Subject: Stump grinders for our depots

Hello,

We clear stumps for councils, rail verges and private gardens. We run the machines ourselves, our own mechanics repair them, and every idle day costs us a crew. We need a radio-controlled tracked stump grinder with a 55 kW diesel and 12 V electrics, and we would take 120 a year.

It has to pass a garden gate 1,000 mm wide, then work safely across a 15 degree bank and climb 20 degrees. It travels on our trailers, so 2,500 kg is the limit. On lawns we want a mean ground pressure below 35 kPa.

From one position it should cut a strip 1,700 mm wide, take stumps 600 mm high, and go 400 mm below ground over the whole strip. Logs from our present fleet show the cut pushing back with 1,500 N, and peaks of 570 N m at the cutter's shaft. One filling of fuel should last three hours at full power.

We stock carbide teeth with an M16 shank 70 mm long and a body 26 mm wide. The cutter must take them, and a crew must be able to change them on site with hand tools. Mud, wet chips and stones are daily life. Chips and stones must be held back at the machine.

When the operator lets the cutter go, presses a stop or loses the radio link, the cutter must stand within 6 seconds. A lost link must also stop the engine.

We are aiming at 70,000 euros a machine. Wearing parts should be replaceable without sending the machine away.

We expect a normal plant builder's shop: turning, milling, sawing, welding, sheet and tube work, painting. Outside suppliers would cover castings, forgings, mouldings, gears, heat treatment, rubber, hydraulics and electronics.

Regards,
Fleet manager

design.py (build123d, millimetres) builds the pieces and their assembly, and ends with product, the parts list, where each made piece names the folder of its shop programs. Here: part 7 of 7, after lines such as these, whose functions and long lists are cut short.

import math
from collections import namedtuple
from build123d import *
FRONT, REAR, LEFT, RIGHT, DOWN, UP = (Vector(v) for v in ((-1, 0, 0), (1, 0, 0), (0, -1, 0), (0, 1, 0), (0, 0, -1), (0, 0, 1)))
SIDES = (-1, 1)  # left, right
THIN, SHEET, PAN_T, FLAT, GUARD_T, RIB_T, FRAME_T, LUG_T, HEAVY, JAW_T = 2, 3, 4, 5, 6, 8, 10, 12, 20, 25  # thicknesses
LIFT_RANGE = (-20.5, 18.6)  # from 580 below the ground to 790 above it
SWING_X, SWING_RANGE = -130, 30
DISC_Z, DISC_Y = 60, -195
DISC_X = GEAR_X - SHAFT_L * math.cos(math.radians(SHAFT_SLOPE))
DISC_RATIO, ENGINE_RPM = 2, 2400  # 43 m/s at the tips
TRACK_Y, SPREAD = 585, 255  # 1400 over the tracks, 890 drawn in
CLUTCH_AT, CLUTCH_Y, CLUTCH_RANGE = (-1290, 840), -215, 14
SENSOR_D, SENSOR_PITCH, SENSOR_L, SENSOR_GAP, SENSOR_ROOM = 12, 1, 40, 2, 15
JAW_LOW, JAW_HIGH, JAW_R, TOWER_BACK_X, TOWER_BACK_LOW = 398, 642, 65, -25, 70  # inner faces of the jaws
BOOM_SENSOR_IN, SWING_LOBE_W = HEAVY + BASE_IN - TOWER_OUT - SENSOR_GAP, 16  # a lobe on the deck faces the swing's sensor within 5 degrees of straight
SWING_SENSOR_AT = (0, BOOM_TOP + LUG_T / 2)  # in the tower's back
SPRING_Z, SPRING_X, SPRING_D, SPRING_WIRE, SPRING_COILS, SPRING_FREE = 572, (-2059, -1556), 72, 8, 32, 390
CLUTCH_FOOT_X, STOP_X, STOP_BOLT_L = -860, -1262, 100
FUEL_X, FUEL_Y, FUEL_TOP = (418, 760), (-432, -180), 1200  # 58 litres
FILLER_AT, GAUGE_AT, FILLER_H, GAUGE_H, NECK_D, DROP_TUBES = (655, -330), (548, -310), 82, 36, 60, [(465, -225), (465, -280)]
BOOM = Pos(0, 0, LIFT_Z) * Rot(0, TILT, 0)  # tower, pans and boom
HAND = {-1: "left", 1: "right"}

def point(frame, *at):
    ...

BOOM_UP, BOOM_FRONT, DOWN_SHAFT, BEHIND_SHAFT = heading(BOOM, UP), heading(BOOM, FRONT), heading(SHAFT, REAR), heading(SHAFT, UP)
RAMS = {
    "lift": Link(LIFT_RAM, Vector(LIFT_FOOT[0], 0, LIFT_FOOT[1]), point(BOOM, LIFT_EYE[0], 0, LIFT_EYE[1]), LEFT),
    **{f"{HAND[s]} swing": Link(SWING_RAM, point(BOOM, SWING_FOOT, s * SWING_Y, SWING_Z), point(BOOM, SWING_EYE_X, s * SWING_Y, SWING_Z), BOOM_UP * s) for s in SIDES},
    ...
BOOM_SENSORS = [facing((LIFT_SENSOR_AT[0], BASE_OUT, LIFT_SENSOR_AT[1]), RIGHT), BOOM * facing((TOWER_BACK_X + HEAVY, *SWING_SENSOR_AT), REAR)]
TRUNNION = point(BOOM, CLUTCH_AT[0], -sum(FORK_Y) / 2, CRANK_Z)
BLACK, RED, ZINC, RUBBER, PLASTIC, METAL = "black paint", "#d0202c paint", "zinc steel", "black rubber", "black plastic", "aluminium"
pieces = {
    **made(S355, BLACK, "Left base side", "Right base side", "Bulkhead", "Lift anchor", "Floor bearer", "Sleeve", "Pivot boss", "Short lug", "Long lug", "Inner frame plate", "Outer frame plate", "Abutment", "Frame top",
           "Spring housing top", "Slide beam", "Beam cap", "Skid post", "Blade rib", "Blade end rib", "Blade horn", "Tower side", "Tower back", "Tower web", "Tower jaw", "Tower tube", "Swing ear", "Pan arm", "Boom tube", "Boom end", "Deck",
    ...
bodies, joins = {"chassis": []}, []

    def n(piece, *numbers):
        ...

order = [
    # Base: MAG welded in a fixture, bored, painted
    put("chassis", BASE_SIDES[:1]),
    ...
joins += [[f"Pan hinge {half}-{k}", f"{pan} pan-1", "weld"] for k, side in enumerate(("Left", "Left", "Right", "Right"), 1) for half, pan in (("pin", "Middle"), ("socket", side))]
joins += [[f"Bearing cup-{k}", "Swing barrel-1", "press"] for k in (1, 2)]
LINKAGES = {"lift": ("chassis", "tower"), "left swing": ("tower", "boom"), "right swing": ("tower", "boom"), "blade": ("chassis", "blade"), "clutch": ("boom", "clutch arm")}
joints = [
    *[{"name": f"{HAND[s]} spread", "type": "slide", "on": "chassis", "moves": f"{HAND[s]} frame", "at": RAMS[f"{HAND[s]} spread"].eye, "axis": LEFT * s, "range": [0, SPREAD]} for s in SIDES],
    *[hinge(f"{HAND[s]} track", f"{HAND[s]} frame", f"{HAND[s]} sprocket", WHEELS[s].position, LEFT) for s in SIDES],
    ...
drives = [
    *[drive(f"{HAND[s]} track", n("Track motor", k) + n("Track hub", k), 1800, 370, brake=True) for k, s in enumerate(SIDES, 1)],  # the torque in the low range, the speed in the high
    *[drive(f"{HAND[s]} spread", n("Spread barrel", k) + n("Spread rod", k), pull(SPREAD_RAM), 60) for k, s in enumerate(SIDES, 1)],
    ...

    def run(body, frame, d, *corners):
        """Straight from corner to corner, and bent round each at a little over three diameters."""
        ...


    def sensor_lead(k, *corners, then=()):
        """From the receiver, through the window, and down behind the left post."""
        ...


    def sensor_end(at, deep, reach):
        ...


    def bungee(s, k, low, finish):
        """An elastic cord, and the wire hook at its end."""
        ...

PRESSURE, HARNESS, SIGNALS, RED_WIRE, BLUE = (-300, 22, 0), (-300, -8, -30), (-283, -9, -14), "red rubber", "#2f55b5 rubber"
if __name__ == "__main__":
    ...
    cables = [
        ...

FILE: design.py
        sensor_lead(2, (375, -108, 520), (240, -100, 520), (240, 190, 520), *sensor_end(BOOM_SENSORS[0], BOOM_SENSOR_IN, 40)),
        sensor_lead(3, (375, -108, 440), (250, -75, 420), then=run("tower", BOOM, 5, (85, -70, 52), (25, -70, 54), (25, -70, 345), (75, -70, 385), (55, -70, 580), *[(x, *SWING_SENSOR_AT) for x in (50, TOWER_BACK_X + HEAVY + SENSOR_L - BOOM_SENSOR_IN)])),
        *[cord for s in SIDES for k, low, finish in ((0, 137, BLUE), (1, -105, RUBBER)) for cord in bungee(s, k, low, finish)],
    ]

    product = {
        "name": "Radio-controlled tracked stump grinder, 55 kW",
        "yearly": 120,
        "pieces": pieces,
        "bodies": bodies,
        "joins": joins,
        "joints": joints,
        "loops": [*[{"between": [f"{name} rod", moves], "at": RAMS[name].eye, "axis": RAMS[name].pin} for name, (_, moves) in LINKAGES.items()],
                  {"between": ["clutch arm", "brake cup"], "type": "slot", "at": TRUNNION, "axis": LEFT, "along": BOOM_UP}],
        "couples": [
            {"follows": "drive shaft", "drive": "disc", "ratio": DISC_RATIO, "between": n("Lower input") + n("Lower output"), "unit": True},
            {"follows": "crankshaft", "drive": "drive shaft", "ratio": 1, "between": n("Upper input") + n("Upper output"), "unit": True},
            *[{"follows": f"{HAND[s]} idler", "drive": f"{HAND[s]} track", "between": n("Idler", k) + n("Sprocket", k), "belt": f"Track-{k}"} for k, s in enumerate(SIDES, 1)],
        ],
        "stops": [
            {"joint": "clutch", "at": CLUTCH_RANGE, "between": n("Clutch arm") + n(f"Bolt M12x{STOP_BOLT_L}")},
            {"joint": "clutch", "at": 0, "between": n("Brake lining") + n("Clutch shaft")},
            {"joint": "guard bar", "at": 0, "between": n("Guard bar") + n("Bumper")},
            *[{"joint": f"{HAND[s]} pan", "at": 0, "between": n(f"{HAND[s].title()} pan") + n("Middle pan")} for s in SIDES],
        ],
        "springs": [{"copy": "Clutch spring-1", "from": ["boom", point(BOOM, SPRING_X[0], CLUTCH_Y, SPRING_Z)], "to": ["spring link", point(BOOM, SPRING_X[1], CLUTCH_Y, SPRING_Z)]}],
        "drives": drives,
        "tools": [{"on": "Disc-1", "at": point(BOOM, DISC_X, DISC_Y, DISC_Z), "payload_kg": 0}],
        "beside": n("Transmitter"),
        "digs": n("Disc") + n("Blade") + n("Wear bar"),
        "cables": cables,
        "order": order,
        "show": [
            {"move": {"lift": LIFT_RANGE[1], "left spread": SPREAD, "right spread": SPREAD}, "seconds": 0.9},
            {"move": {"left spread": 0, "right spread": 0, "left track": 240, "right track": 240, "lift": 12, "blade": 45}, "seconds": 1},
            {"move": {"swing": -SWING_RANGE, "clutch": CLUTCH_RANGE}, "seconds": 0.7},
            {"move": {"lift": 0, "disc": 720}, "seconds": 0.6, "steady": True},
            {"move": {"swing": SWING_RANGE, "disc": 2880}, "seconds": 1.8, "steady": True},
            {"move": {"lift": -3, "disc": 3240}, "seconds": 0.3, "steady": True},
            {"move": {"swing": 0, "disc": 4320}, "seconds": 0.9, "steady": True},
            {"move": {"clutch": 0, "disc": 4680}, "seconds": 0.4},
        ],
        "spec": {
            "grams": 2200000, "size": [None, 1900, 2050], "volts": 12,
            "loads": [{"on": "Disc-1", "newtons": 1500, "way": RIGHT, "at": point(BOOM, DISC_X, DISC_Y, DISC_Z)}, {"joint": "disc", "newton_metres": 570}],
            "flows": [{"of": "diesel", "bar": 0.1, "in": [*FILLER_AT, FUEL_TOP + FILLER_H - 5], "out": [DROP_TUBES[0][0] - 28, DROP_TUBES[0][1], FUEL_TOP + 25], "bore": 6}],
        },
    }
